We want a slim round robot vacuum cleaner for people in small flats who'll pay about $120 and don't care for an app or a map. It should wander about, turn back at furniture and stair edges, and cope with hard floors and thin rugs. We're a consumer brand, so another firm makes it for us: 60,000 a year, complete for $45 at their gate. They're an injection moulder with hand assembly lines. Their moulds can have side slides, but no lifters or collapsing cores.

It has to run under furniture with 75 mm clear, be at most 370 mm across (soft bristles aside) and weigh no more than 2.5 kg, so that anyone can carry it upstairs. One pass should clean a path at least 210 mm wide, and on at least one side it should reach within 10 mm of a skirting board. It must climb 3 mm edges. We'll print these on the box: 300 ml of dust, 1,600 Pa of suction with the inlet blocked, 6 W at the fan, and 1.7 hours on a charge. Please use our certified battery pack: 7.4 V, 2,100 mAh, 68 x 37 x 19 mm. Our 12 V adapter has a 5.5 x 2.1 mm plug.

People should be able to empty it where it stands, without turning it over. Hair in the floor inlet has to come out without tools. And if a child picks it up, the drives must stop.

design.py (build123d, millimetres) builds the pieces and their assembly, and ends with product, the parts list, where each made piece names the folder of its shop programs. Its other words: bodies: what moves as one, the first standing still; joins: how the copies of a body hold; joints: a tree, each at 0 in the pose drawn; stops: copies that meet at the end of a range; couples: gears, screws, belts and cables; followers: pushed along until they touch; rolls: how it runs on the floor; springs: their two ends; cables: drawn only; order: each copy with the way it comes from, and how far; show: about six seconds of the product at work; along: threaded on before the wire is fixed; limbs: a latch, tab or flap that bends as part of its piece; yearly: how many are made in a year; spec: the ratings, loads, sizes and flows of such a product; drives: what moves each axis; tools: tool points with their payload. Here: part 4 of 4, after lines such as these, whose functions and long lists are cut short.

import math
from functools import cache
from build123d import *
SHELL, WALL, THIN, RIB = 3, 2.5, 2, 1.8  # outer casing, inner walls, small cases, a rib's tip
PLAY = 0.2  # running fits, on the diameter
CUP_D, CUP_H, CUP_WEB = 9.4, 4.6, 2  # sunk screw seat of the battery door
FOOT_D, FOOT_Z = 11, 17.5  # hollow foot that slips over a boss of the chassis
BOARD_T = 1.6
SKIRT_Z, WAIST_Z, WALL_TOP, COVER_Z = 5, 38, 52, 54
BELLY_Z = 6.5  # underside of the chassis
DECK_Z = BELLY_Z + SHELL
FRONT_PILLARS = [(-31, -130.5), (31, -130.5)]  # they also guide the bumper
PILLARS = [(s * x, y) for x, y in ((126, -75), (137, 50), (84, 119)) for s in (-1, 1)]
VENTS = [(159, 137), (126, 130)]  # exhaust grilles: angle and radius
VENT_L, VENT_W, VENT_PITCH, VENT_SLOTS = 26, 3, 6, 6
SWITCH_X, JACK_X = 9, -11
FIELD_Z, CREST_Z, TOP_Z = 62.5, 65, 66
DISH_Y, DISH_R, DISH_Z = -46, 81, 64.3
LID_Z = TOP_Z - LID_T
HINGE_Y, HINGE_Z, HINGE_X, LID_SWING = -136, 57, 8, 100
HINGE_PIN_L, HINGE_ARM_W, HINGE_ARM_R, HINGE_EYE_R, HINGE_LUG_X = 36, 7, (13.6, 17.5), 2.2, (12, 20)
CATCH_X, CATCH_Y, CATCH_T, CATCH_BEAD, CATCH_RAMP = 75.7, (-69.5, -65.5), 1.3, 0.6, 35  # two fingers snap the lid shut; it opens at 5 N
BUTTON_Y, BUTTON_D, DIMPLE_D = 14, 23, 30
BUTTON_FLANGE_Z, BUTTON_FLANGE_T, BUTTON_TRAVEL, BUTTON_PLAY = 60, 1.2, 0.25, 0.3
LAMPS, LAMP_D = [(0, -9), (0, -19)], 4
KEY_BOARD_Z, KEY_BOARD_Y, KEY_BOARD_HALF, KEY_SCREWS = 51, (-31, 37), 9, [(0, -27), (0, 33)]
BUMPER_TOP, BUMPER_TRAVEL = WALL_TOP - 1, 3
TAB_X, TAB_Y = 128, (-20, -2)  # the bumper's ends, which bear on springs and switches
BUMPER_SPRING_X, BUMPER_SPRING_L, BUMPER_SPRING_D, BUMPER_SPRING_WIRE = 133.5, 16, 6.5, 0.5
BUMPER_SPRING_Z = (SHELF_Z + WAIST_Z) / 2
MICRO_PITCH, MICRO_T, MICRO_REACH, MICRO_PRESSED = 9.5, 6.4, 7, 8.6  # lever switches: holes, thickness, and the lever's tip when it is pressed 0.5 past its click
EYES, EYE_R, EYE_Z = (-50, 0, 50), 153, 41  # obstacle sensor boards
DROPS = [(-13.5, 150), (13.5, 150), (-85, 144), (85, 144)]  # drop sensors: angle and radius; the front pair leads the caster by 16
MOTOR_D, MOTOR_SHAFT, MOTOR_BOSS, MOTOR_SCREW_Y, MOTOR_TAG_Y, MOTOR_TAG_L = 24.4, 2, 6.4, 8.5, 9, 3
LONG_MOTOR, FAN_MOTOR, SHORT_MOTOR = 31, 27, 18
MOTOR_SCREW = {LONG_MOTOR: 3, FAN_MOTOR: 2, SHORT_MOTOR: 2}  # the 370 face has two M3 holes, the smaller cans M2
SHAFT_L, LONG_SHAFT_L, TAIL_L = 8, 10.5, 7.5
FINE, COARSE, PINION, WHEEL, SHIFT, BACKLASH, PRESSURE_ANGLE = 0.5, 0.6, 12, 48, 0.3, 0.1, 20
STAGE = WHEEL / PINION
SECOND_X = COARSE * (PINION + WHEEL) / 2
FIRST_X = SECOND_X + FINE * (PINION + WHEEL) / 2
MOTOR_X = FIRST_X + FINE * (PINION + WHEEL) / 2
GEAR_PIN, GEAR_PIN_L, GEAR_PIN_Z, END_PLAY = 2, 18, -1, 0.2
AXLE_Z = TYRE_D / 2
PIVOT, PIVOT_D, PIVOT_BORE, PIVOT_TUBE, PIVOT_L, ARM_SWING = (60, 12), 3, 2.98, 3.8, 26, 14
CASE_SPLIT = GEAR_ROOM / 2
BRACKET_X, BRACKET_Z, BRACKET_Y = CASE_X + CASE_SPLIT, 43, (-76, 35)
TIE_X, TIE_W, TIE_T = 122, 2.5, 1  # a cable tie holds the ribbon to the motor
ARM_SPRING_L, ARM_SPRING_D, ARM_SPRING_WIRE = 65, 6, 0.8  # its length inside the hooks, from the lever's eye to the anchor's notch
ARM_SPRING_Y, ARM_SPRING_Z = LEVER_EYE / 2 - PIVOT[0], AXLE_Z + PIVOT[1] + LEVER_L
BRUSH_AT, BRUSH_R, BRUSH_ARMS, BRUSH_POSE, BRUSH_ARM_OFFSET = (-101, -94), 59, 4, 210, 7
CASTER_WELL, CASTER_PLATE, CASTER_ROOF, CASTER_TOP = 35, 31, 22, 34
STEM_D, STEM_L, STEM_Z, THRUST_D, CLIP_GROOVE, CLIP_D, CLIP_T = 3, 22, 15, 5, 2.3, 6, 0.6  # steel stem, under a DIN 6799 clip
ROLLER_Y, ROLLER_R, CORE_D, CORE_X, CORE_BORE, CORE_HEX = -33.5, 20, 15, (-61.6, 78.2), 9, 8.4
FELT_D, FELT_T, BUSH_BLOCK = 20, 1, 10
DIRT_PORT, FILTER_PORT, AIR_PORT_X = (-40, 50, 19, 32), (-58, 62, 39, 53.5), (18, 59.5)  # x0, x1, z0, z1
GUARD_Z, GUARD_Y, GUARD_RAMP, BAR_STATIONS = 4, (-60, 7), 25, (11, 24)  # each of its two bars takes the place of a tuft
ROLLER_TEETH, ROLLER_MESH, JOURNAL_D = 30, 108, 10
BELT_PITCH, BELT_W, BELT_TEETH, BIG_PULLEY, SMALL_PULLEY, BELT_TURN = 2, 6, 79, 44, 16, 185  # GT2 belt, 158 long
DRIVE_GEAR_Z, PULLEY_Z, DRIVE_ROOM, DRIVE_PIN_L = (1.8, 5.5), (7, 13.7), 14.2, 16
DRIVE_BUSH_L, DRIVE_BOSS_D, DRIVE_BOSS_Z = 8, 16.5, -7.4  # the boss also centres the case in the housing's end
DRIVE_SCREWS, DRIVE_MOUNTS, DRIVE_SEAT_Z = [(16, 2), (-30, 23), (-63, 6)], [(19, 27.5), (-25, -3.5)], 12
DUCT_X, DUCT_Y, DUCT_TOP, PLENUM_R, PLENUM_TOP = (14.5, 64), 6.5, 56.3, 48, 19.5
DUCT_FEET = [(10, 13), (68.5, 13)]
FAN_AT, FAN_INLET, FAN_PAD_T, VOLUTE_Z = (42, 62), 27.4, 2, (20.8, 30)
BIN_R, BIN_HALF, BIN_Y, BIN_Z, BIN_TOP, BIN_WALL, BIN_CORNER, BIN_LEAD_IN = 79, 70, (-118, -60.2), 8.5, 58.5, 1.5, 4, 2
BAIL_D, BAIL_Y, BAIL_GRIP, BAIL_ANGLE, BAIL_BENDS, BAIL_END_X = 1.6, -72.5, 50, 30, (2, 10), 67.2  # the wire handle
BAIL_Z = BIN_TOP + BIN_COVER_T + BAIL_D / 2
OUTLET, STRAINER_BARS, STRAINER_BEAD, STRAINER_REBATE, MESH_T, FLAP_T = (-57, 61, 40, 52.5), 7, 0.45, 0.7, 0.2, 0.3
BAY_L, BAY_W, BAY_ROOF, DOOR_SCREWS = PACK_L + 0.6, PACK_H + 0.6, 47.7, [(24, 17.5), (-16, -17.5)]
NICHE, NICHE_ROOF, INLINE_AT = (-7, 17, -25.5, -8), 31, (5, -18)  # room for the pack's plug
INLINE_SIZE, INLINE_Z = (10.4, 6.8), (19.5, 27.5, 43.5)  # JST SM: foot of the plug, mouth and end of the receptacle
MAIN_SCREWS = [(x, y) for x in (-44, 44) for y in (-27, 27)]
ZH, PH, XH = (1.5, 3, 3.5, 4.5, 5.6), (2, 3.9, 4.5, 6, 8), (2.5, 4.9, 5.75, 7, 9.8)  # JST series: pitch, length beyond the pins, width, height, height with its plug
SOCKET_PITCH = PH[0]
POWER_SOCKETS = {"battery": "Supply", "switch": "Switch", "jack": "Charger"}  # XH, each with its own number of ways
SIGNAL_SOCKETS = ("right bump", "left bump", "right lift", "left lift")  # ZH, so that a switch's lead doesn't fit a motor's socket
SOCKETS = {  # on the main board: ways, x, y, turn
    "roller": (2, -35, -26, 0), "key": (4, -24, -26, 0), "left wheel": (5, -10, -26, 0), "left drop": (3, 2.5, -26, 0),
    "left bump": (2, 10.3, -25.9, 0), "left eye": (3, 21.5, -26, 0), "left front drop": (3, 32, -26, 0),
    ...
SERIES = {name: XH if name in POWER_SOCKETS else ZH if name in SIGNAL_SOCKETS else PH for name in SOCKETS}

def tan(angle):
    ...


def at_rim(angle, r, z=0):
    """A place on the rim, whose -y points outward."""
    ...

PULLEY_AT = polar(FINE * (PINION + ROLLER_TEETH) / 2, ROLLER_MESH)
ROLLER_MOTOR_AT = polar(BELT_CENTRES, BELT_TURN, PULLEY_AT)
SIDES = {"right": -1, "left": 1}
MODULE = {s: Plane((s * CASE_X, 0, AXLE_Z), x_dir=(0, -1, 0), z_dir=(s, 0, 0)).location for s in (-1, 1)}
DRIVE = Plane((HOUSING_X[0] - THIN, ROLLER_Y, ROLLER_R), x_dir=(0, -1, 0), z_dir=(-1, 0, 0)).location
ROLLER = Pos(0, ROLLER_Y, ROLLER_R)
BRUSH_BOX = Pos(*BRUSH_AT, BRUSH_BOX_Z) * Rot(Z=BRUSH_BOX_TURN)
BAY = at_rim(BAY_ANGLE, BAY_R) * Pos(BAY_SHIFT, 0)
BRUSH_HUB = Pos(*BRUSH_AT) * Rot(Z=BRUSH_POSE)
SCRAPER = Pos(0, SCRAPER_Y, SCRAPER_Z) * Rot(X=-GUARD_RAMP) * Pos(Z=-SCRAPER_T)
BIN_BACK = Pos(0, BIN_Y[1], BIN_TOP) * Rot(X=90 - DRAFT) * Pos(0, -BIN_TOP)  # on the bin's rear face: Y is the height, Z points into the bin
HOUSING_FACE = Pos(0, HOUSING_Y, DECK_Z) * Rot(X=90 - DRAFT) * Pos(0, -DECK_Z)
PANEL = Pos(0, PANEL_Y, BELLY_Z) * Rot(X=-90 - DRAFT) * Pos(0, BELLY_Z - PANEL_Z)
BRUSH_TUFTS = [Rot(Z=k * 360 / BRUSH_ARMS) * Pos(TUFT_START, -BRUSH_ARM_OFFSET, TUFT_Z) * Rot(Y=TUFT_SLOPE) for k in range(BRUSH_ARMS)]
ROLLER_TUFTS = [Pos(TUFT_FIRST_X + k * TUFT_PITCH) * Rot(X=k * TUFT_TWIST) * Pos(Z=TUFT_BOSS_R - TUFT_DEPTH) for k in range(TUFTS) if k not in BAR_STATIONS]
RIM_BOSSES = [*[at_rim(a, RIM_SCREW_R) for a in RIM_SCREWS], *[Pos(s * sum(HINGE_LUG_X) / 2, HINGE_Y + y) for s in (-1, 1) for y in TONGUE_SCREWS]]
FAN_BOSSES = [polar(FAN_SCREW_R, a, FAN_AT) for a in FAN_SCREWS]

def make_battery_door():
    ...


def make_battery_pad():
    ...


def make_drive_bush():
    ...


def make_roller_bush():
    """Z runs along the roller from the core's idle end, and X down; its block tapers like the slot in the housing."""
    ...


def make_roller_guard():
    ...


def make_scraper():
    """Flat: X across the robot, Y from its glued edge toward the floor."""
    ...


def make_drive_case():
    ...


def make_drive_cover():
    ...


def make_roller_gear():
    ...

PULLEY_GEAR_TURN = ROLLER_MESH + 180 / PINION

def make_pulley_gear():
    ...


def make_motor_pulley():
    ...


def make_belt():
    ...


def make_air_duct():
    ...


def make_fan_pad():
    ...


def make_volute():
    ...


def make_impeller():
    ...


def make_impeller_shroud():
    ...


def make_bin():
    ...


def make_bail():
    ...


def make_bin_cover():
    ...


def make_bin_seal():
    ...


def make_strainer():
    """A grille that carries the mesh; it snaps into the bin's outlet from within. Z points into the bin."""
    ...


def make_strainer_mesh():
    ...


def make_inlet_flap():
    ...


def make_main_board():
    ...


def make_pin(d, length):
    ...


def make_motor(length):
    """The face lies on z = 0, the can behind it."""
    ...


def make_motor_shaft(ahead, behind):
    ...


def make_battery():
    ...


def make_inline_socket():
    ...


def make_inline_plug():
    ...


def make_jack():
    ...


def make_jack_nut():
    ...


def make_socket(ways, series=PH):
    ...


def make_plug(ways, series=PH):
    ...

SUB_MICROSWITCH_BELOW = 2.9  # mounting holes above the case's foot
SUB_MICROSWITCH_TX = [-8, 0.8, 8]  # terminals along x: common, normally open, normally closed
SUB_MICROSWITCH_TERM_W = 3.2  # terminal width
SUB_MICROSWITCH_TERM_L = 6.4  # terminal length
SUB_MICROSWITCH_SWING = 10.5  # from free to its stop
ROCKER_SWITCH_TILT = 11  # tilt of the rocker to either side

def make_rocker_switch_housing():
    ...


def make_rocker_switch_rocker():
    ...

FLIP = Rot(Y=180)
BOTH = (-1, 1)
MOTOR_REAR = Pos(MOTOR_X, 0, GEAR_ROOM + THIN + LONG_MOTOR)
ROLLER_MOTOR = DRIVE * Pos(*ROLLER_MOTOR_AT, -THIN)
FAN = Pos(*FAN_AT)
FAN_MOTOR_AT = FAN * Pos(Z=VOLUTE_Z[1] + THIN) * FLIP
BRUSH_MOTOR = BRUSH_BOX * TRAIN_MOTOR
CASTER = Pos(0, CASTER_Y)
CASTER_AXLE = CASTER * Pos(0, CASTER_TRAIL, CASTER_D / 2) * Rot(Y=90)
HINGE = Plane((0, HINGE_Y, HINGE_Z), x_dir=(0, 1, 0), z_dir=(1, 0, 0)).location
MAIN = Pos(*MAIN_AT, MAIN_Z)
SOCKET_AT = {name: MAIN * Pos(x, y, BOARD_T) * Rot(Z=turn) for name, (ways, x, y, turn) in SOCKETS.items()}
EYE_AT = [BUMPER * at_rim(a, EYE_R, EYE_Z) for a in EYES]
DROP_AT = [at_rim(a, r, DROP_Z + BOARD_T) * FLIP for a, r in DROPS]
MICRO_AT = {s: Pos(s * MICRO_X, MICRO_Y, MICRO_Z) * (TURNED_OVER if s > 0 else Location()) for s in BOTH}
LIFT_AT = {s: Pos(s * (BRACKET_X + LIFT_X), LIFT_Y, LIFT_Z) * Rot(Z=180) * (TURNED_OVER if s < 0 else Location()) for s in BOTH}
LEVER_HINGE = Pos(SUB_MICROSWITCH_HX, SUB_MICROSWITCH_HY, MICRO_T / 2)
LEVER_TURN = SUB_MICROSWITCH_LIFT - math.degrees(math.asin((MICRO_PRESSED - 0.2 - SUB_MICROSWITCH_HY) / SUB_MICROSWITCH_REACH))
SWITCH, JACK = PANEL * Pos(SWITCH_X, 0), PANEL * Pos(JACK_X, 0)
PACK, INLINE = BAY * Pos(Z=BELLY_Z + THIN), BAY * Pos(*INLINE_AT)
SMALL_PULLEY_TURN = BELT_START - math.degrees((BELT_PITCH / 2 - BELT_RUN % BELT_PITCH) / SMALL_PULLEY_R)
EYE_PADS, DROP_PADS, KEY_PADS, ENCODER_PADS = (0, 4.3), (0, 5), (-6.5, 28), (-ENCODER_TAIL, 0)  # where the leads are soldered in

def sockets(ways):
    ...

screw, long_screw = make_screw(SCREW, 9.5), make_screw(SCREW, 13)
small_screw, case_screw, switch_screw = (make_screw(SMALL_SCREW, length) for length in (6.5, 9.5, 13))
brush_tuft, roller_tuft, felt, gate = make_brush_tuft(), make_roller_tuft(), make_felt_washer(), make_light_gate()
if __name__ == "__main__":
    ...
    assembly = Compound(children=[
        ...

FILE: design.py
        *[ROLLER * place * roller_tuft for place in ROLLER_TUFTS],  # Roller tuft
        *[ROLLER * Pos(x, 0) * Rot(Y=90) * felt for x in (CORE_X[0] - FELT_T, CORE_X[1])],  # Felt washer
        ROLLER * Pos(CORE_X[1], 0) * Rot(Y=90) * make_roller_bush(),  # Roller bush-1
        DRIVE * make_drive_case(),  # Drive case-1
        *[DRIVE * Pos(x, y) * small_screw for x, y in DRIVE_MOUNTS],  # Drive case screw
        ROLLER_MOTOR * make_motor(LONG_MOTOR),  # Roller motor-1
        ROLLER_MOTOR * make_motor_shaft(LONG_SHAFT_L, LONG_MOTOR),  # Roller motor shaft-1
        DRIVE * Pos(*ROLLER_MOTOR_AT) * Rot(Z=SMALL_PULLEY_TURN) * make_motor_pulley(),  # Motor pulley-1
        DRIVE * Pos(Z=DRIVE_GEAR_Z[0] - END_PLAY - DRIVE_BUSH_L) * make_drive_bush(),  # Drive bush-1
        DRIVE * make_roller_gear(),  # Roller gear-1
        DRIVE * Pos(*PULLEY_AT, GEAR_PIN_Z) * make_pin(GEAR_PIN, DRIVE_PIN_L),  # Pulley pin-1
        DRIVE * Pos(*PULLEY_AT) * Rot(Z=PULLEY_GEAR_TURN) * make_pulley_gear(),  # Pulley gear-1
        DRIVE * Pos(*PULLEY_AT, PULLEY_Z[0] + 0.3) * Rot(Z=BELT_TURN) * make_belt(),  # Belt-1
        DRIVE * make_drive_cover(),  # Drive cover-1
        *[DRIVE * Pos(x, y, DRIVE_SEAT_Z + THIN) * case_screw for x, y in DRIVE_SCREWS],  # Drive cover screw
        Location() * make_roller_guard(),  # Roller guard-1
        SCRAPER * make_scraper(),  # Scraper-1

        Location() * make_air_duct(),  # Air duct-1
        *[Pos(x, y, FOOT_Z + THIN) * screw for x, y in DUCT_FEET],  # Duct screw
        FAN * Pos(Z=PLENUM_TOP) * make_fan_pad(),  # Fan pad-1
        FAN * make_volute(),  # Volute-1
        FAN_MOTOR_AT * make_motor(FAN_MOTOR),  # Fan motor-1
        FAN_MOTOR_AT * make_motor_shaft(LONG_SHAFT_L, FAN_MOTOR),  # Fan motor shaft-1
        FAN * make_impeller(),  # Impeller-1
        FAN * make_impeller_shroud(),  # Impeller shroud-1
        *[Pos(x, y, VOLUTE_Z[1] + THIN) * screw for x, y in FAN_BOSSES],  # Fan screw

        Location() * make_bin(),  # Bin-1
        Location() * make_bail(),  # Bail-1
        Location() * make_bin_cover(),  # Bin cover-1
        Location() * make_bin_seal(),  # Bin seal-1
        BIN_BACK * make_strainer(),  # Strainer-1
        BIN_BACK * Pos(Z=BIN_WALL + 1) * make_strainer_mesh(),  # Strainer mesh-1
        BIN_BACK * Pos(Z=BIN_WALL) * make_inlet_flap(),  # Inlet flap-1

        PACK * make_battery(),  # Battery-1
        PACK * Pos(Z=BAY_ROOF - BELLY_Z - THIN - 3) * make_battery_pad(),  # Battery pad-1
        INLINE * make_inline_socket(),  # Pack socket-1
        INLINE * make_inline_plug(),  # Pack plug-1
        BAY * make_battery_door(),  # Battery door-1
        *[BAY * Pos(x, y, BELLY_Z + CUP_H - CUP_WEB) * FLIP * screw for x, y in DOOR_SCREWS],  # Door screw
        SWITCH * make_rocker_switch_housing(),  # Main switch-1
        SWITCH * make_rocker_switch_rocker(),  # Main switch rocker-1

        JACK * make_jack(),  # Charging jack-1
        JACK * Pos(Z=-THIN) * FLIP * make_jack_nut(),  # Jack nut-1
        MAIN * make_main_board(),  # Main board-1
        *[MAIN * Pos(x, y, BOARD_T) * screw for x, y in MAIN_SCREWS],  # Main board screw
        SOCKET_AT["battery"] * make_socket(3, XH),  # Supply socket-1
        SOCKET_AT["battery"] * make_plug(3, XH),  # Supply plug-1
        SOCKET_AT["switch"] * make_socket(2, XH),  # Switch socket-1
        SOCKET_AT["switch"] * make_plug(2, XH),  # Switch plug-1
        SOCKET_AT["jack"] * make_socket(4, XH),  # Charger socket-1
        SOCKET_AT["jack"] * make_plug(4, XH),  # Charger plug-1
        *[SOCKET_AT[name] * make_socket(2, ZH) for name in SIGNAL_SOCKETS],  # Signal socket
        *[SOCKET_AT[name] * make_plug(2, ZH) for name in SIGNAL_SOCKETS],  # Signal plug
        *[SOCKET_AT[name] * make_socket(2) for name in sockets(2)],  # Two-way socket
        *[SOCKET_AT[name] * make_plug(2) for name in sockets(2)],  # Two-way plug
        *[SOCKET_AT[name] * make_socket(3) for name in sockets(3)],  # Three-way socket
        *[SOCKET_AT[name] * make_plug(3) for name in sockets(3)],  # Three-way plug
        *[SOCKET_AT[name] * make_socket(4) for name in sockets(4)],  # Four-way socket
        *[SOCKET_AT[name] * make_plug(4) for name in sockets(4)],  # Four-way plug
        *[SOCKET_AT[name] * make_socket(5) for name in sockets(5)],  # Five-way socket
        *[SOCKET_AT[name] * make_plug(5) for name in sockets(5)],  # Five-way plug
    ])


# The product

UP, DOWN, FRONT, REAR, LEFT, RIGHT = [0, 0, 1], [0, 0, -1], [0, -1, 0], [0, 1, 0], [1, 0, 0], [-1, 0, 0]
WAYS = {2: "Two", 3: "Three", 4: "Four", 5: "Five"}
LEVER_SWITCH = "subminiature microswitch with lever, 20 x 10, 5 A, solder"
COVER_BLUE, BLACK, WHITE = "#46525c plastic", "#1f1f1e plastic", "white plastic"


def copies(name, count, first=1):
    return [f"{name}-{k}" for k in range(first, first + count)]


BOARD_SOCKETS = [*[f"{word} socket-1" for word in POWER_SOCKETS.values()], *copies("Signal socket", len(SIGNAL_SOCKETS)),
                 *[socket for ways, word in WAYS.items() for socket in copies(f"{word}-way socket", len(sockets(ways)))]]


def point(place, x=0, y=0, z=0):
    return [round(v, 3) for v in (place * Pos(x, y, z)).position]


def heading(place, x=0, y=0, z=1):
    return [round(v, 4) for v in (place * Pos(x, y, z)).position - place.position]


def made(material, finish, *names, **more):
    return {name: {"folder": name.lower().replace(" ", "_"), "material": material, "finish": finish, **more} for name in names}


def standard(size, *names):
    return {name: {"bought": size} for name in names}


def bought(name, what, material, finish, grams, **more):
    return {name: {"bought": what, "material": material, "finish": finish, "grams": grams, **more}}


def motor(name, what, can, grams, shaft_grams):
    d = MOTOR_SCREW[can]
    threads = [{"male": False, "d": d, "pitch": {2: 0.4, 3: 0.5}[d], "from": [0, s * MOTOR_SCREW_Y, 0], "to": [0, s * MOTOR_SCREW_Y, -3]} for s in BOTH]
    return bought(name, what, "steel", "zinc steel", grams, threads=threads) | bought(f"{name} shaft", what, "steel", "steel", shaft_grams)


def microswitch_parts(n):
    return [f"Microswitch-{n}", f"Microswitch plunger-{n}", f"Microswitch terminals-{n}"]


def put(names, way=None, travel=30, **more):
    return {"put": [names] if isinstance(names, str) else names, **({"from": way, "travel": travel} if way else {}), **more}


def group(name, way, travel, *steps):
    return [{"group": name, "steps": list(steps)}, put(f"@{name}", way, travel)]


def hinge(name, on, at, axis, **more):
    return {"name": name, "type": "hinge", "on": on, "moves": name, "at": at, "axis": axis, **more}


def slide(name, on, at, axis, travel, **more):
    return {"name": name, "type": "slide", "on": on, "moves": name, "at": at, "axis": axis, "range": [0, travel], **more}


def lever_joint(name, place, pressed=0):
    return hinge(name, "frame", point(place * LEVER_HINGE), heading(place, z=-1), range=[-pressed, SUB_MICROSWITCH_SWING - pressed])


def train_joints(name, on, place, axis):
    return [hinge(name + part, on, point(place, x), axis) for part, x in (("", 0), (" second gear", SECOND_X), (" first gear", FIRST_X), (" rotor", MOTOR_X))]


def train_couples(name, n, output):
    chain = [(name, output), (f"{name} second gear", f"Second gear-{n}"), (f"{name} first gear", f"First gear-{n}"), (f"{name} rotor", f"Motor pinion-{n}")]
    return [{"follows": b[0], "drive": a[0], "ratio": -STAGE, "between": [b[1], a[1]]} for a, b in zip(chain, chain[1:])]


def wheel_bodies(side, n):
    case = f"{side.capitalize()} wheel case"
    return {f"{side} arm": [f"{case}-1", f"{case} cover-1", f"Wheel motor-{n}", f"Encoder board-{n}", f"Light gate-{n}", f"Cable tie-{n}",
                            *copies("Case screw", 3, 3 * n - 2), *copies("Motor screw", 2, 2 * n - 1), *copies("Gear pin", 2, 2 * n - 1), *copies("Output bush", 2, 2 * n - 1)],
            f"{side} wheel": [f"Axle gear-{n}", f"Wheel hub-{n}", f"Tyre-{n}", f"Wheel screw-{n}"],
            f"{side} wheel second gear": [f"Second gear-{n}"], f"{side} wheel first gear": [f"First gear-{n}"],
            f"{side} wheel rotor": [f"Wheel motor shaft-{n}", f"Motor pinion-{n}", f"Encoder cap-{n}"]}


def wheel_module(side, n):
    case, out, inward = f"{side.capitalize()} wheel case", [SIDES[side], 0, 0], [-SIDES[side], 0, 0]
    return group(f"{side} wheel module", UP, 70,
                 put(f"{case}-1"), put([*copies("Gear pin", 2, 2 * n - 1), f"Output bush-{2 * n - 1}"], out), put(f"Axle gear-{n}", out), put(f"Second gear-{n}", out), put(f"First gear-{n}", out),
                 *group(f"{side} wheel motor", out, 40,
                        put(f"{case} cover-1"), put(f"Output bush-{2 * n}", out), put([f"Wheel motor-{n}", f"Wheel motor shaft-{n}"], out), put(copies("Motor screw", 2, 2 * n - 1), inward), put(f"Motor pinion-{n}", inward),
                        *group(f"{side} encoder", out, 20, put(f"Encoder board-{n}"), put(f"Light gate-{n}", out)), put(f"Encoder cap-{n}", out),
                        put(f"Cable tie-{n}", in_place="tied")),
                 put(copies("Case screw", 3, 3 * n - 2), inward), *group(f"{side} wheel", out, 45, put(f"Wheel hub-{n}"), put(f"Tyre-{n}", in_place="poured")),  # the tyre is injected round the hub
                 put(f"Wheel screw-{n}", out), put(f"{side.capitalize()} wheel bracket-1", UP), put(f"Pivot pin-{n}", inward), put(f"Suspension spring-{n}", UP),
                 put(microswitch_parts(n + 2), UP), put(f"Lift switch screw-{n}", UP))


def lead(d, colour, *corners, starts_on="frame", carried=3):
    """A cable along straight runs, each corner rounded to more than three diameters; its first points are carried by starts_on."""
    points = [Vector(*c) for c in corners]
    ways = [(b - a).normalized() for a, b in zip(points, points[1:])]
    through = [(points[0], ways[0])]
    for corner, before, after in zip(points[1:], ways, ways[1:]):
        cut = 3.6 * d * tan(before.get_angle(after) / 2)
        through += [(corner - before * cut, before), (corner + after * cut, after)]
    through.append((points[-1], ways[-1]))
    return {"d": d, "finish": f"{colour} plastic", "through": [[starts_on if k < carried else "frame", [round(v, 2) for v in p], [round(v, 3) for v in w]] for k, (p, w) in enumerate(through)]}


def ribbon(colours, row, socket, z, *corners, starts_on="frame"):
    """Cores side by side, from a row of pads to a plug; they close up on the way."""
    cores = []
    for k, colour in enumerate(colours):
        pin = 2 * k + 1 - len(colours)
        at_pads, on_the_way = Vector(row) * pin * SOCKET_PITCH / 2, Vector(1, 1, 0) * pin * CORE / 2
        way = [Vector(corner) + (at_pads if n < 2 else on_the_way) for n, corner in enumerate(corners)]
        cores.append(lead(CORE, colour, *map(tuple, way), *into(socket, z, pin), starts_on=starts_on))
    return cores


def wheel_ribbon(side, z, *corners):
    """From the encoder board along the motor and under its tie, then up and rearward."""
    s, cores = SIDES[side], []
    x, y, _ = point(MODULE[s] * MOTOR_REAR, *ENCODER_PADS)
    beside = MOTOR_D / 2 + 0.7 - MOTOR_X
    for k, colour in enumerate(WHEEL_CORES):
        pin = 2 * k + 1 - len(WHEEL_CORES)
        at_pad, close = AXLE_Z - s * pin * SOCKET_PITCH / 2, -s * pin * CORE / 2
        turn = s * (TIE_X - 7 + close)
        way = [(x, y, at_pad), (x - s * 4, y, at_pad), (s * (TIE_X + 4), beside, AXLE_Z + close), (turn, beside, AXLE_Z + close), (turn, beside, 46 - close)]
        way += [tuple(Vector(corner) + Vector(1, 1, 0) * pin * CORE / 2) for corner in corners]
        cores.append(lead(CORE, colour, *way, *into(f"{side} wheel", z, pin), starts_on=f"{side} arm", carried=7))
    return cores


def into(socket, z, pin=0):
    """The last two corners of a lead that comes in at the height z and ends in its plug."""
    pitch, *_, height = SERIES[socket]
    x, y, top = point(SOCKET_AT[socket], pin * pitch / 2, 0, height)
    return (x, y, z), (x, y, top)


def rises(start, z):
    return start, (*start[:2], z)


def across(x, y, z, socket, pin=0):
    """From the left flank across the robot, behind the duct."""
    return (x, y, z), (into(socket, z, pin)[0][0] + 12, y, z)


POLES = (("red", -1), ("black", 1))
CORE, WIRE = 0.9, 1.3
SENSOR_CORES, KEY_CORES, WHEEL_CORES = ("red", "yellow", "black"), ("red", "green", "yellow", "black"), ("orange", "red", "yellow", "black", "blue")
PACK_CORES = (("red", -1), ("white", 0), ("black", 1))
DROP_LEAD = [point(place, *DROP_PADS) for place in DROP_AT]
EYE_LEAD = [point(place, *EYE_PADS, BOARD_T) for place in EYE_AT]


def tag(place, length, pole):
    return point(place, 0, pole * MOTOR_TAG_Y, -length - MOTOR_TAG_L)


def micro_tag(place, pole):
    """The upper edge of a switch's common (-1) or normally open (1) terminal."""
    x, y, z = point(place, SUB_MICROSWITCH_TX[pole > 0], 2.2 - SUB_MICROSWITCH_BELOW - SUB_MICROSWITCH_TERM_L, MICRO_T / 2)
    return x, y, z + SUB_MICROSWITCH_TERM_W / 2


def out_of(start, way, length):
    return start, tuple(v + w * length for v, w in zip(start, way))


product = {
    "name": "Slim round robot vacuum cleaner",
    "yearly": 60000,
    "pieces": {
        **made("ABS", COVER_BLUE, "Top cover", "Lid", "Button"),
        **made("PC", COVER_BLUE, "Hinge arm"),
        **made("ABS", BLACK, "Chassis", "Rim", "Bumper", "Battery door", "Roller housing", "Roller guard", "Air duct", "Brush box cover"),
        **made("ABS", "dark grey plastic", "Right wheel case", "Right wheel case cover", "Left wheel case", "Left wheel case cover", "Right wheel bracket", "Left wheel bracket",
               "Wheel hub", "Drive case", "Drive cover", "Volute", "Brush hub"),
        **made("ABS", "light grey plastic", "Bin cover", "Strainer"),
        **made("ABS", "clear", "Bin"),
        **made("PC", "#d9d8cf plastic", "Front window", "Side window"),
        **made("PC", "#14181c plastic", "Light guide"),
        **made("PC", "clear", "Drop window"),
        **made("acetal (POM)", WHITE, "Motor pinion", "Second gear", "Pulley gear", "Motor pulley", "Output bush", "Drive bush", "Roller bush", "Impeller", "Impeller shroud"),
        **made("acetal (POM)", BLACK, "Caster fork", "Encoder cap"),
        **made("PA6", "#e6dfc8 plastic", "First gear", "Axle gear", "Brush gear", "Roller gear", "Caster wheel"),
        **made("PA6", "dark grey plastic", "Roller core"),
        **made("TPE", "dark grey rubber", "Tyre"),
        **made("TPE", "grey rubber", "Bin seal"),  # 30 Shore A
        **made("rubber", "grey rubber", "Scraper", "Inlet flap"),
        **made("foam", "dark grey foam", "Port gasket", "Fan pad"),  # soft closed-cell EPDM sponge, 7 kPa at 30 %
        **made("foam", "dark grey foam", "Battery pad"),  # soft open-cell polyurethane, 4 kPa at 40 %
        **made("fabric", "white fabric", "Strainer mesh"),  # polyester mesh, 0.3 mm openings
        **made("stainless spring steel 301", "steel", "Bail"),
        **made("felt", "grey felt", "Felt washer"),
        **made("spring steel", "steel", "Suspension spring", "Bumper spring"),
        **made("FR4", "green", "Main board", "Key board", "Obstacle board", "Drop board", "Encoder board"),
        **standard("TAPPING 2.9x9.5", "Cover screw", "Wheel screw", "Bracket screw", "Housing screw", "Duct screw", "Fan screw", "Door screw", "Main board screw"),
        **standard("TAPPING 2.9x13", "Front screw"),
        **standard("TAPPING 2.2x6.5", "Rim screw", "Key board screw", "Obstacle board screw", "Drop board screw", "Brush screw", "Drive case screw"),
        **standard("TAPPING 2.2x9.5", "Case screw", "Brush box screw", "Drive cover screw"),
        **standard("TAPPING 2.2x13", "Microswitch screw", "Lift switch screw"),
        **standard("ISO7045 M3x4", "Motor screw"),  # both sizes have a dry nylon locking patch, which is not drawn
        **standard("ISO7045 M2x4", "Small motor screw"),
        **standard(f"ISO2338 2x{GEAR_PIN_L}", "Gear pin"),
        **standard(f"ISO2338 2x{DRIVE_PIN_L}", "Pulley pin"),
        **bought("Hinge pin", f"hardened and ground steel shaft 2 x {HINGE_PIN_L}", "steel", "steel", 0.9),
        **bought("Caster pin", f"steel hinge pin 2 x {DRIVE_PIN_L}, straight knurl at one end", "steel", "zinc steel", 0.4),
        **bought("Pivot pin", f"steel hinge pin 3 x {PIVOT_L}, straight knurl at one end", "steel", "zinc steel", 1.45),
        **bought("Cable tie", "cable tie 2.5 x 160, nylon, 80 N", "pa66", WHITE, 0.3, flexible=True),
        **standard("JACK 5.5x2.1", "Charging jack"),
        **standard("ISO4035 M8x1", "Jack nut"),
        **bought("Caster stem", f"steel pin {STEM_D} x {STEM_L}, straight knurl at one end, groove for a clip at the other", "steel", "zinc steel", 1.2),
        **standard(f"DIN6799 {CLIP_GROOVE}", "Caster clip"),
        **motor("Wheel motor", "brushed DC motor 370, 7.4 V, 5000 rpm, 1.5 W, double shaft, knurled", LONG_MOTOR, 51, 1.1),
        **motor("Roller motor", "brushed DC motor 370, 7.4 V, 8300 rpm, 3 W, knurled shaft", LONG_MOTOR, 51, 1),
        **motor("Fan motor", "brushed DC fan motor 24 x 27, 7.4 V, 20000 rpm, 8 W, knurled shaft", FAN_MOTOR, 44, 0.9),
        **motor("Brush motor", "brushed DC motor 320, 7.4 V, 9000 rpm, 1 W, knurled shaft", SHORT_MOTOR, 28, 0.6),
        **bought("Belt", "timing belt round-tooth 2 mm, 6 wide, endless, 158 long, 79 teeth", "rubber", "black rubber", 1.1, flexible=True),
        **bought("Brush tuft", "flat tuft of nylon bristles, 6 x 60", "nylon", WHITE, 0.3),  # straight, its tip would lie 15 below the floor
        **bought("Roller tuft", "tuft of soft nylon bristles, 2.5 x 14.5", "nylon", WHITE, 0.08),  # it reaches 1 below the floor and bends, but is drawn just clear
        **bought("Filter", "pleated H10 air filter element with pull tab, 120 x 14.5 x 12", "paper", "white paper", 5),
        **bought("Battery", "lithium-ion battery pack 7.4 V 2100 mAh, 2 x 18650, with protection board and thermistor", "lithium cells", "blue plastic", 98),
        **{f"Pack {half}": {"bought": "JST SM connector, 2.5 mm pitch, 3 ways, 3 A, panel receptacle and latching plug", "material": "pa66", "finish": "black plastic", "grams": 0.8}
           for half in ("socket", "plug")},
        **{f"{word} {half}": {"bought": f"JST XH connector, 2.5 mm pitch, {SOCKETS[name][0]} ways, 3 A, header and keyed plug", "material": "pa66", "finish": WHITE, "grams": 0.1 * SOCKETS[name][0]}
           for name, word in POWER_SOCKETS.items() for half in ("socket", "plug")},
        **{f"Signal {half}": {"bought": "JST ZH connector, 1.5 mm pitch, 2 ways, 1 A, header and keyed plug", "material": "pa66", "finish": WHITE, "grams": 0.07}
           for half in ("socket", "plug")},
        **bought("Light gate", "slotted infrared photo-interrupter, 2.6 mm gap", "pc", "black plastic", 0.1),
        **bought("Microswitch", LEVER_SWITCH, "pbt", "black plastic", 1.3),
        **bought("Microswitch terminals", LEVER_SWITCH, "brass", "silver-plated", 0.28),
        **bought("Microswitch plunger", LEVER_SWITCH, "stainless steel 301", "steel", 0.15),
        **bought("Tactile switch", "tactile switch 6 x 6 x 5, surface mount, 1.6 N", "pa6", "black plastic", 0.25),
        **bought("Tactile plunger", "tactile switch 6 x 6 x 5, surface mount, 1.6 N", "pom", "grey plastic", 0.03),
        **bought("Main switch", "rectangular rocker switch 15 x 10.5, cut-out 13.5 x 8.5, 1-pole, 3 A", "pa66", "black plastic", 1.4),
        **bought("Main switch rocker", "rectangular rocker switch 15 x 10.5, cut-out 13.5 x 8.5, 1-pole, 3 A", "pa66", "red plastic", 0.5),
        **{f"{word}-way {half}": {"bought": f"JST PH connector, 2 mm pitch, {ways} ways, 2 A, header and keyed plug", "material": "pa66", "finish": WHITE, "grams": 0.06 * ways}
           for ways, word in WAYS.items() for half in ("socket", "plug")},
    },
    "bodies": {
        "frame": ["Chassis-1"],
        **wheel_bodies("right", 1), **wheel_bodies("left", 2),
        "caster": ["Caster fork-1", "Caster pin-1", "Caster stem-1", "Caster clip-1"],
        "caster wheel": ["Caster wheel-1"],
        "brush": ["Brush gear-1", "Brush hub-1", "Brush screw-1", *copies("Brush tuft", BRUSH_ARMS)],
        "brush second gear": ["Second gear-3"], "brush first gear": ["First gear-3"], "brush rotor": ["Brush motor shaft-1", "Motor pinion-3"],
        "roller": ["Roller core-1", "Roller gear-1", *copies("Felt washer", 2), *copies("Roller tuft", len(ROLLER_TUFTS))],
        "roller pulley": ["Pulley gear-1"], "roller rotor": ["Roller motor shaft-1", "Motor pulley-1"],
        "fan": ["Fan motor shaft-1", "Impeller-1", "Impeller shroud-1"],
        "bumper": ["Bumper-1", "Front window-1", *copies("Side window", 2), *copies("Obstacle board", len(EYES)), *copies("Obstacle board screw", len(EYES))],
        "right bump switch": ["Microswitch plunger-1"], "left bump switch": ["Microswitch plunger-2"],
        "right lift switch": ["Microswitch plunger-3"], "left lift switch": ["Microswitch plunger-4"],
        "lid": ["Lid-1", *copies("Hinge arm", 2)],
        "bin": ["Bin-1", "Strainer-1", "Strainer mesh-1", "Inlet flap-1"],
        "bail": ["Bail-1"],
        "bin cover": ["Bin cover-1", "Bin seal-1"],
        "button": ["Button-1", "Tactile plunger-1"],
        "main switch": ["Main switch rocker-1"],
    },
    "joins": [
        *[[arm, "Lid-1", "weld"] for arm in copies("Hinge arm", 2)],
        *[[guide, "Top cover-1", "glue"] for guide in copies("Light guide", len(LAMPS))],
        *[[pane, "Bumper-1", "glue"] for pane in ("Front window-1", *copies("Side window", 2))],
        *[[cup, "Chassis-1", "glue"] for cup in copies("Drop window", len(DROPS))],
        *[[pin, case, "press"] for n, case in enumerate(("Right wheel case-1", "Left wheel case-1", "Chassis-1")) for pin in copies("Gear pin", 2, 2 * n + 1)],
        *[[bush, seat, "press"] for bush, seat in zip([*copies("Output bush", 6), "Drive bush-1"], (
            "Right wheel case-1", "Right wheel case cover-1", "Left wheel case-1", "Left wheel case cover-1", "Chassis-1", "Brush box cover-1", "Drive case-1"))],
        *[join for n in (1, 2) for join in ([f"Motor pinion-{n}", f"Wheel motor shaft-{n}", "press"], [f"Encoder cap-{n}", f"Wheel motor shaft-{n}", "press"],
                                            [f"Tyre-{n}", f"Wheel hub-{n}", "overmould"], [f"Cable tie-{n}", f"Wheel motor-{n}", "tie"],
                                            [f"Encoder board-{n}", f"Wheel motor-{n}", "solder"], [f"Light gate-{n}", f"Encoder board-{n}", "solder"])],
        *[[f"Pivot pin-{n}", f"{side.capitalize()} wheel bracket-1", "press"] for n, side in enumerate(SIDES, 1)],
        ["Motor pinion-3", "Brush motor shaft-1", "press"], ["Motor pulley-1", "Roller motor shaft-1", "press"], ["Impeller-1", "Fan motor shaft-1", "press"],
        ["Caster pin-1", "Caster fork-1", "press"], ["Caster stem-1", "Caster fork-1", "press"], ["Caster clip-1", "Caster stem-1", "snap"],
        ["Pulley pin-1", "Drive case-1", "press"], ["Impeller shroud-1", "Impeller-1", "weld"],
        # The tufting machine sets each tuft with a wire anchor
        *[[tuft, "Brush hub-1", "glue"] for tuft in copies("Brush tuft", BRUSH_ARMS)],
        *[[tuft, "Roller core-1", "glue"] for tuft in copies("Roller tuft", len(ROLLER_TUFTS))],
        *[[washer, "Roller core-1", "glue"] for washer in copies("Felt washer", 2)],
        ["Port gasket-1", "Roller housing-1", "glue"], ["Scraper-1", "Roller guard-1", "glue"], ["Battery pad-1", "Chassis-1", "glue"], ["Fan pad-1", "Air duct-1", "glue"],
        ["Inlet flap-1", "Bin-1", "glue"], ["Strainer-1", "Bin-1", "snap"], ["Strainer mesh-1", "Strainer-1", "glue"], ["Bin seal-1", "Bin cover-1", "overmould"],
        ["Filter-1", "Roller housing-1", "press"], ["Roller guard-1", "Chassis-1", "snap"], ["Air duct-1", "Chassis-1", "glue"], ["Air duct-1", "Roller housing-1", "glue"],
        ["Main switch-1", "Chassis-1", "snap"], ["Pack socket-1", "Chassis-1", "snap"], ["Tactile switch-1", "Key board-1", "solder"],
        *[[socket, "Main board-1", "solder"] for socket in BOARD_SOCKETS],
    ],
    "joints": [
        *[joint for side, s in SIDES.items() for joint in (
            hinge(f"{side} arm", "frame", point(MODULE[s], PIVOT[0], -s * PIVOT[1], CASE_SPLIT), RIGHT, range=[0, ARM_SWING], holds_by="load", lifted=True),
            *train_joints(f"{side} wheel", f"{side} arm", MODULE[s], LEFT),
            lever_joint(f"{side} bump switch", MICRO_AT[s], LEVER_TURN), lever_joint(f"{side} lift switch", LIFT_AT[s]))],
        hinge("caster", "frame", point(CASTER, z=CASTER_ROOF), UP),
        hinge("caster wheel", "caster", point(CASTER_AXLE), LEFT),
        *train_joints("brush", "frame", BRUSH_BOX, UP),
        hinge("roller", "frame", point(DRIVE), RIGHT),
        hinge("roller pulley", "frame", point(DRIVE, *PULLEY_AT), RIGHT),
        hinge("roller rotor", "frame", point(ROLLER_MOTOR), RIGHT),
        hinge("fan", "frame", point(FAN_MOTOR_AT), UP),
        slide("bumper", "frame", [0, FRONT_PILLARS[0][1], WAIST_Z], REAR, BUMPER_TRAVEL),
        hinge("lid", "frame", point(HINGE), LEFT, range=[0, LID_SWING], holds_by=["Lid-1", "Top cover-1"]),
        slide("bin", "frame", [0, sum(BIN_Y) / 2, DECK_Z], UP, 60, comes_out=True, after={"lid": LID_SWING}, holds_by=["Port gasket-1", "Bin-1"]),
        hinge("bail", "bin", [0, BAIL_Y, BAIL_Z], RIGHT, range=[0, 180], after={"lid": LID_SWING, "bin": 60}, slack=True),
        slide("bin cover", "bin", [0, sum(BIN_Y) / 2, BIN_TOP], UP, 12, comes_out=True, after={"lid": LID_SWING, "bin": 60, "bail": 180}, holds_by="hand"),  # its seal grips the bin over the first 2 mm only
        slide("button", "frame", [0, BUTTON_Y, DISH_Z], DOWN, BUTTON_TRAVEL, holds_by=["Tactile plunger-1", "Tactile switch-1"]),
        hinge("main switch", "frame", point(SWITCH, z=0.75), heading(SWITCH, 0, 1, 0), range=[0, 2 * ROCKER_SWITCH_TILT], holds_by=["Main switch rocker-1", "Main switch-1"]),
    ],
    "stops": [
        *[{"joint": f"{side} arm", "at": end, "between": [f"{side.capitalize()} wheel case-1", f"{side.capitalize()} wheel bracket-1"]} for side in SIDES for end in (0, ARM_SWING)],
        *[{"joint": "bumper", "at": end, "between": ["Bumper-1", "Chassis-1"]} for end in (0, BUMPER_TRAVEL)],
        {"joint": "lid", "at": 0, "between": ["Lid-1", "Top cover-1"]},
        {"joint": "lid", "at": LID_SWING, "between": ["Hinge arm-1", "Top cover-1"]},
    ],
    "couples": [
        *train_couples("right wheel", 1, "Axle gear-1"), *train_couples("left wheel", 2, "Axle gear-2"), *train_couples("brush", 3, "Brush gear-1"),
        {"follows": "roller pulley", "drive": "roller", "ratio": -ROLLER_TEETH / PINION, "between": ["Pulley gear-1", "Roller gear-1"]},
        {"follows": "roller rotor", "drive": "roller pulley", "between": ["Motor pulley-1", "Pulley gear-1"], "belt": "Belt-1"},
    ],
    "followers": [follower for n, side in enumerate(SIDES, 1) for follower in (
        {"joint": f"{side} bump switch", "between": [f"Microswitch plunger-{n}", "Bumper-1"], "toward": -1},
        {"joint": f"{side} lift switch", "between": [f"Microswitch plunger-{n + 2}", f"{side.capitalize()} wheel case cover-1"], "toward": -1},
        {"joint": f"{side} catch", "between": [f"{side} catch", "Top cover-1"], "toward": -1})],
    "limbs": [{"name": "inlet flap", "of": "Inlet flap-1", "box": [[DIRT_PORT[0] - 3, 0, -1], [DIRT_PORT[1] + 3, DIRT_PORT[3] + 1, 2]],
               "at": point(BIN_BACK, 0, DIRT_PORT[3] + 1, BIN_WALL + FLAP_T), "axis": RIGHT, "range": [0, 45]},
              *[{"name": f"{side} catch", "of": "Lid-1", "box": [[s * CATCH_X - 3, CATCH_Y[0] - 1, COVER_Z - 5], [s * CATCH_X + 3, CATCH_Y[1] + 1, LID_Z - 0.5]],
                 "at": [s * (CATCH_X - PLAY - CATCH_T / 2), sum(CATCH_Y) / 2, LID_Z - 0.5], "axis": [0, s, 0], "range": [0, 6]} for side, s in SIDES.items()]],
    "springs": [spring for n, (side, s) in enumerate(SIDES.items(), 1) for spring in (
        {"copy": f"Suspension spring-{n}", "from": [f"{side} arm", [s * BRACKET_X, ARM_SPRING_Y, ARM_SPRING_Z]], "to": ["frame", [s * BRACKET_X, ARM_SPRING_Y + ARM_SPRING_L, ARM_SPRING_Z]]},
        {"copy": f"Bumper spring-{n}", "from": ["bumper", [s * BUMPER_SPRING_X, TAB_Y[1], BUMPER_SPRING_Z]], "to": ["frame", [s * BUMPER_SPRING_X, TAB_Y[1] + BUMPER_SPRING_L, BUMPER_SPRING_Z]]})],
    "rolls": {"along": FRONT, "wheels": [["right wheel", "Tyre-1"], ["left wheel", "Tyre-2"], ["caster wheel", "Caster wheel-1"]]},
    "drives": [
        *[{"joint": f"{side} wheel", "by": [f"Wheel motor-{n}", f"Wheel motor shaft-{n}"], "rated": 0.12, "peak": 0.5, "speed": 470} for n, side in enumerate(SIDES, 1)],
        {"joint": "brush", "by": ["Brush motor-1", "Brush motor shaft-1"], "rated": 0.04, "peak": 0.15, "speed": 840},
        {"joint": "roller", "by": ["Roller motor-1", "Roller motor shaft-1"], "rated": 0.02, "peak": 0.08, "speed": 7200},
        {"joint": "fan", "by": ["Fan motor-1", "Fan motor shaft-1"], "rated": 0.003, "peak": 0.015, "speed": 99000},
    ],
    "tools": [{"on": "Bin-1", "at": [0, sum(BIN_Y) / 2, 30], "payload_kg": 0.15}],  # 300 ml of dust
    # Rails. VBAT, 7.4 V, 1.3 A at work and 3 A with both wheels stalled: pack, its plug in the bay, supply plug, 3 A fuse, switch plug, main switch, which cuts everything but the charger.
    #   3.3 V, 0.1 A, from the main board's regulator on VBAT: controller, encoders, lamps, buzzer. IR, 3.3 V, 0.15 A in pulses from a MOSFET: the sensors' diodes, so that
    #   the controller reads each receiver lit and dark. The 12 V adapter comes in by the jack, a resettable fuse, a suppressor and a diode to the charger chip,
    #   which gives the pack 8.4 V and 0.67 A at most and watches its thermistor.
    # Wheel motors (0.9 A stalled) hang on two TB67H450 bridges, which work down to 4.5 V; they and their encoders, which tell a stall, are reached by the five-way ribbons.
    # Fan, roller and brush motors hang on three low-side MOSFETs with diodes, each by a red and a black wire. The controller reads each one's shunt and stops a jammed
    #   motor; roller and brush also have a resettable fuse. It ramps the fan up by pulse width and holds it to 0.8 A, so that the fan speeds up as its flow is throttled.
    # Three obstacle and four drop sensors reach the controller's analogue inputs by three-way ribbons, the two bumper switches and the two wheel-drop switches
    #   (common and normally open) its digital inputs by pairs, and the button and the two lamps by a four-way ribbon.
    "cables": [
        *wheel_ribbon("right", 52, (-146, -30, 46), (-146, 25, 46), (-122, 45, 52), (-112, 88, 52)),
        *wheel_ribbon("left", 56.5, (146, -30, 46), (146, 22, 46), *across(118, 39, 56.5, "left wheel")),
        *[lead(WIRE, colour, tag(BRUSH_MOTOR, SHORT_MOTOR, pole), (-76 + 2 * pole, -112 + 2 * pole, 57.5), (-112 + pole, -66, 57.5), (-112 + pole, 35, 57.5), *into("brush", 57.5, pole))
          for colour, pole in POLES],
        *[lead(WIRE, colour, *out_of(tag(ROLLER_MOTOR, LONG_MOTOR, pole), LEFT, 9 - 2 * pole), (-25.5 - 2 * pole, 18, 52), (-80, 30 + pole, 53), *into("roller", 53, pole)) for colour, pole in POLES],
        *[lead(WIRE, colour, *out_of(point(FAN_MOTOR_AT, 0.9, pole * MOTOR_TAG_Y, -FAN_MOTOR - 1.8), RIGHT, 25), *into("fan", 55, pole)) for colour, pole in POLES],
        *[core for place, start, (socket, z, *way) in zip(EYE_AT, EYE_LEAD, (
            ("right eye", 54, (-114, -66, 54), (-114, 40, 54), (-118, 58, 54)),
            ("front eye", 54, (25, -146, 47.5), (42, -141, 54), (95, -92, 54), (111, -66, 54), (111, 30, 54), (100, 45.5, 54), (5, 45.5, 54)),
            ("left eye", 54, (114, -66, 54), *across(114, 42.5, 54, "left eye"))))
          for core in ribbon(SENSOR_CORES, heading(place, 1, 0, 0), socket, z, *rises(start, way[0][2]), *way, starts_on="bumper")],
        *[core for place, start, (socket, z, *way) in zip(DROP_AT, DROP_LEAD, (
            ("right front drop", 55, (-45, -141, 27), (-45, -141, 55), (-100, -88, 55), (-118, -60, 55), (-119, 68, 55)),
            ("left front drop", 54, (44, -142, 27), (44, -142, 55), (100, -88, 55), (117, -62, 55), *across(117, 44, 54, "left front drop")),
            ("right drop", 53, (-138, -26, 26), (-138, -26, 48), (-138, 25, 48), (-124, 42, 53), (-122, 78, 53)),
            ("left drop", 56.5, (138, -26, 26), (138, -26, 48), (138, 22, 48), *across(118, 40.7, 56.5, "left drop"))))
          for core in ribbon(SENSOR_CORES, heading(place, 1, 0, 0), socket, z, *rises(start, 26), *way)],
        *[lead(1, colour, *rises(micro_tag(MICRO_AT[-1], pole), 42), (-140, 33 + pole, 42), (-126, 42 + pole, 44), (-120 - pole, 87, 52), *into("right bump", 52, pole)) for colour, pole in POLES],
        *[lead(1, colour, *rises(micro_tag(MICRO_AT[1], pole), 42), (140, 33 + pole, 42), *across(118, 42 + pole, 51.5, "left bump", pole), *into("left bump", 51.5, pole)) for colour, pole in POLES],
        *[lead(1, colour, *rises(micro_tag(LIFT_AT[-1], pole), 56), (-109 + pole / 2, -26, 56), (-109 + pole / 2, 80, 56), *into("right lift", 56, pole)) for colour, pole in POLES],
        *[lead(1, colour, *rises(micro_tag(LIFT_AT[1], pole), 56), (109 - pole / 2, -26, 56), (109 - pole / 2, 30, 56), (100, 37 + pole / 2, 56), (-20, 37 + pole / 2, 56), *into("left lift", 56, pole))
          for colour, pole in POLES],
        *ribbon(KEY_CORES, REAR, "key", 58, *rises([*KEY_PADS, KEY_BOARD_Z + BOARD_T], 58), (-70, 34, 58)),
        # The pack's own lead is 60 long and lies folded in the niche
        *[lead(WIRE, colour, point(BAY, INLINE_AT[0] + XH[0] * pin, -8.8, 14), point(INLINE, XH[0] * pin, 0, 14), point(INLINE, XH[0] * pin, 0, INLINE_Z[0])) for colour, pin in PACK_CORES],
        *[lead(WIRE, colour, *rises(point(INLINE, XH[0] * pin, 0, INLINE_Z[2]), 57), (114 + 1.4 * pin, -72, 57), (114 + 1.4 * pin, 46 + 1.4 * pin, 58), (-15, 46 + 1.4 * pin, 58),
               (-40 + 1.4 * pin, 68, 54), *into("battery", 54, 2 * pin)) for colour, pin in PACK_CORES],
        *[lead(WIRE, "red", *out_of(point(SWITCH, 2.5 + 2.5 * pole, 0, -16.5), FRONT, 8), (SWITCH_X + 2 * pole, 130, 53), *into("switch", 53, pole)) for _, pole in POLES],
        *[lead(WIRE, colour, *out_of(point(JACK, 2 * pole, 0, -13), FRONT, 8), (JACK_X + 2 * pole, 133, 55), *into("jack", 55, 3 * pole)) for colour, pole in POLES],
    ],
    "order": [
        put("Chassis-1"),
        put(copies("Drop window", len(DROPS)), UP), put(copies("Drop board", len(DROPS)), UP, 45), put(copies("Drop board screw", len(DROPS)), UP, 45),
        put(["Pack socket-1", "Pack plug-1"], DOWN, 45), put(["Main switch-1", "Main switch rocker-1"], heading(PANEL)), put("Charging jack-1", heading(PANEL)), put("Jack nut-1", heading(PANEL, z=-1), 14),
        *group("caster", DOWN, 45, put("Caster fork-1"), put("Caster stem-1", UP), put("Caster wheel-1", DOWN), put("Caster pin-1", LEFT)), put("Caster clip-1", RIGHT, 10),
        put([*copies("Gear pin", 2, 5), "Output bush-5"], UP), put("Brush gear-1", UP), put("Second gear-3", UP), put("First gear-3", UP),

        *group("brush motor", UP, 40, put("Brush box cover-1"), put("Output bush-6", DOWN), put(["Brush motor-1", "Brush motor shaft-1"], UP), put(copies("Small motor screw", 2), DOWN), put("Motor pinion-3", DOWN)),
        put(copies("Brush box screw", 3), UP),
        *group("roller unit", UP, 70,
               put("Roller housing-1"), put("Filter-1", heading(HOUSING_FACE)), put("Port gasket-1", FRONT),
               *group("roller", DOWN, 45, put("Roller core-1"), *[put(f"Roller tuft-{n}", heading(place), 5) for n, place in enumerate(ROLLER_TUFTS, 1)],
                      put("Felt washer-1", RIGHT), put("Felt washer-2", LEFT), put("Roller bush-1", LEFT)),
               *group("roller motor", RIGHT, 45, put("Drive case-1"), put(["Roller motor-1", "Roller motor shaft-1"], LEFT), put(copies("Motor screw", 2, 5), RIGHT),
                      put(["Motor pulley-1", "Pulley pin-1", "Drive bush-1"], RIGHT)),
               put(copies("Drive case screw", 2), RIGHT), put("Roller gear-1", RIGHT), put("Pulley gear-1", RIGHT), put("Belt-1", RIGHT), put("Drive cover-1", RIGHT),
               put(copies("Drive cover screw", 3), RIGHT)),
        put(copies("Housing screw", 2), UP, 45),
        *wheel_module("right", 1), *wheel_module("left", 2), put(copies("Bracket screw", 6), UP),
        put("Air duct-1", UP, 60), put(copies("Duct screw", 2), UP, 45), put("Fan pad-1", UP, 45),
        *group("fan", UP, 45, put("Volute-1"), put(["Fan motor-1", "Fan motor shaft-1"], UP), put(copies("Small motor screw", 2, 3), DOWN),
               *group("impeller", DOWN, 20, put("Impeller-1"), put("Impeller shroud-1", DOWN))),
        put(copies("Fan screw", 3), UP),
        *[put(microswitch_parts(n), UP) for n in (1, 2)], put(copies("Microswitch screw", 4), UP),
        *group("main board", UP, 30, put("Main board-1"), *[put([socket, socket.replace("socket", "plug")], UP) for socket in BOARD_SOCKETS]),
        put(copies("Main board screw", 4), UP),
        *group("bumper", UP, 60, put("Bumper-1"), put(["Front window-1", *copies("Side window", 2)], UP), put(copies("Obstacle board", len(EYES)), UP),
               put(copies("Obstacle board screw", len(EYES)), UP), put(copies("Bumper spring", 2), REAR)),
        *group("bin", UP, 60, put("Bin-1"), put("Inlet flap-1", heading(BIN_BACK), 10),
               *group("strainer", heading(BIN_BACK), 5, put("Strainer-1"), put("Strainer mesh-1", heading(BIN_BACK), 5)),
               *group("bin cover", UP, 15, put("Bin cover-1"), put("Bin seal-1", in_place="poured")),  # the seal is injected on to the cover
               put("Bail-1", in_place="opened")),  # it is sprung apart to enter its ears
        *group("cover", UP, 40,
               put("Top cover-1"), put([*copies("Light guide", len(LAMPS)), "Button-1"], DOWN),
               *group("key board", DOWN, 20, put("Key board-1"), put(["Tactile switch-1", "Tactile plunger-1"], UP)), put(copies("Key board screw", 2), DOWN),
               put("Lid-1", UP), *group("hinge", DOWN, 30, put("Hinge pin-1"), put("Hinge arm-1", RIGHT), put("Hinge arm-2", LEFT)),
               put("Rim-1", DOWN), put(copies("Rim screw", len(RIM_BOSSES)), DOWN)),
        put([*copies("Cover screw", len(PILLARS)), *copies("Front screw", 2)], DOWN, 60),
        put("Battery pad-1", DOWN, 50), put("Battery-1", DOWN, 50), put("Battery door-1", DOWN), put(copies("Door screw", 2), DOWN),
        {"group": "guard", "steps": [put("Roller guard-1"), put("Scraper-1", DOWN)]},
        put("@guard", DOWN, 30, turn={"at": [0, GUARD_Y[0], GUARD_Z - 0.5], "axis": RIGHT, "angle": 25}),
        *group("corner brush", DOWN, 20, put("Brush hub-1"), *[put(f"Brush tuft-{n}", heading(BRUSH_HUB * place, 1, 0, 0), 10) for n, place in enumerate(BRUSH_TUFTS, 1)]),
        put("Brush screw-1", DOWN),
    ],
    "show": [
        {"move": {"main switch": 2 * ROCKER_SWITCH_TILT}, "seconds": 0.2}, {"move": {"button": BUTTON_TRAVEL}, "seconds": 0.2}, {"move": {"button": 0}, "seconds": 0.2},
        {"move": {"roll": 300, "brush": 1080, "roller": 2880, "fan": 7200}, "seconds": 2.2, "steady": True},
        {"move": {"bumper": BUMPER_TRAVEL}, "seconds": 0.2},
        {"move": {"bumper": 0, "roll": 220, "caster": 180, "brush": 1440, "roller": 3960, "fan": 10080}, "seconds": 0.9, "steady": True},
        {"move": {"lid": LID_SWING}, "seconds": 0.7}, {"move": {"bail": 90}, "seconds": 0.3}, {"move": {"bin": 60}, "seconds": 0.6}, {"move": {"bin": 0}, "seconds": 0.5},
        {"move": {"bail": 0}, "seconds": 0.3}, {"move": {"lid": 0}, "seconds": 0.5},
    ],
    "spec": {
        "size": [330, 330, TOP_Z],
        "grams": 2000,
        "volts": 7.4, "watts": 6, "run_hours": 1.7,
        "flows": [{"of": "air", "bar": 0.016, "in": [7, ROLLER_Y - 17, 8], "out": point(at_rim(*VENTS[0]), VENT_PITCH / 2, 0, 8), "open": {"inlet flap": 45}}],
    },
}
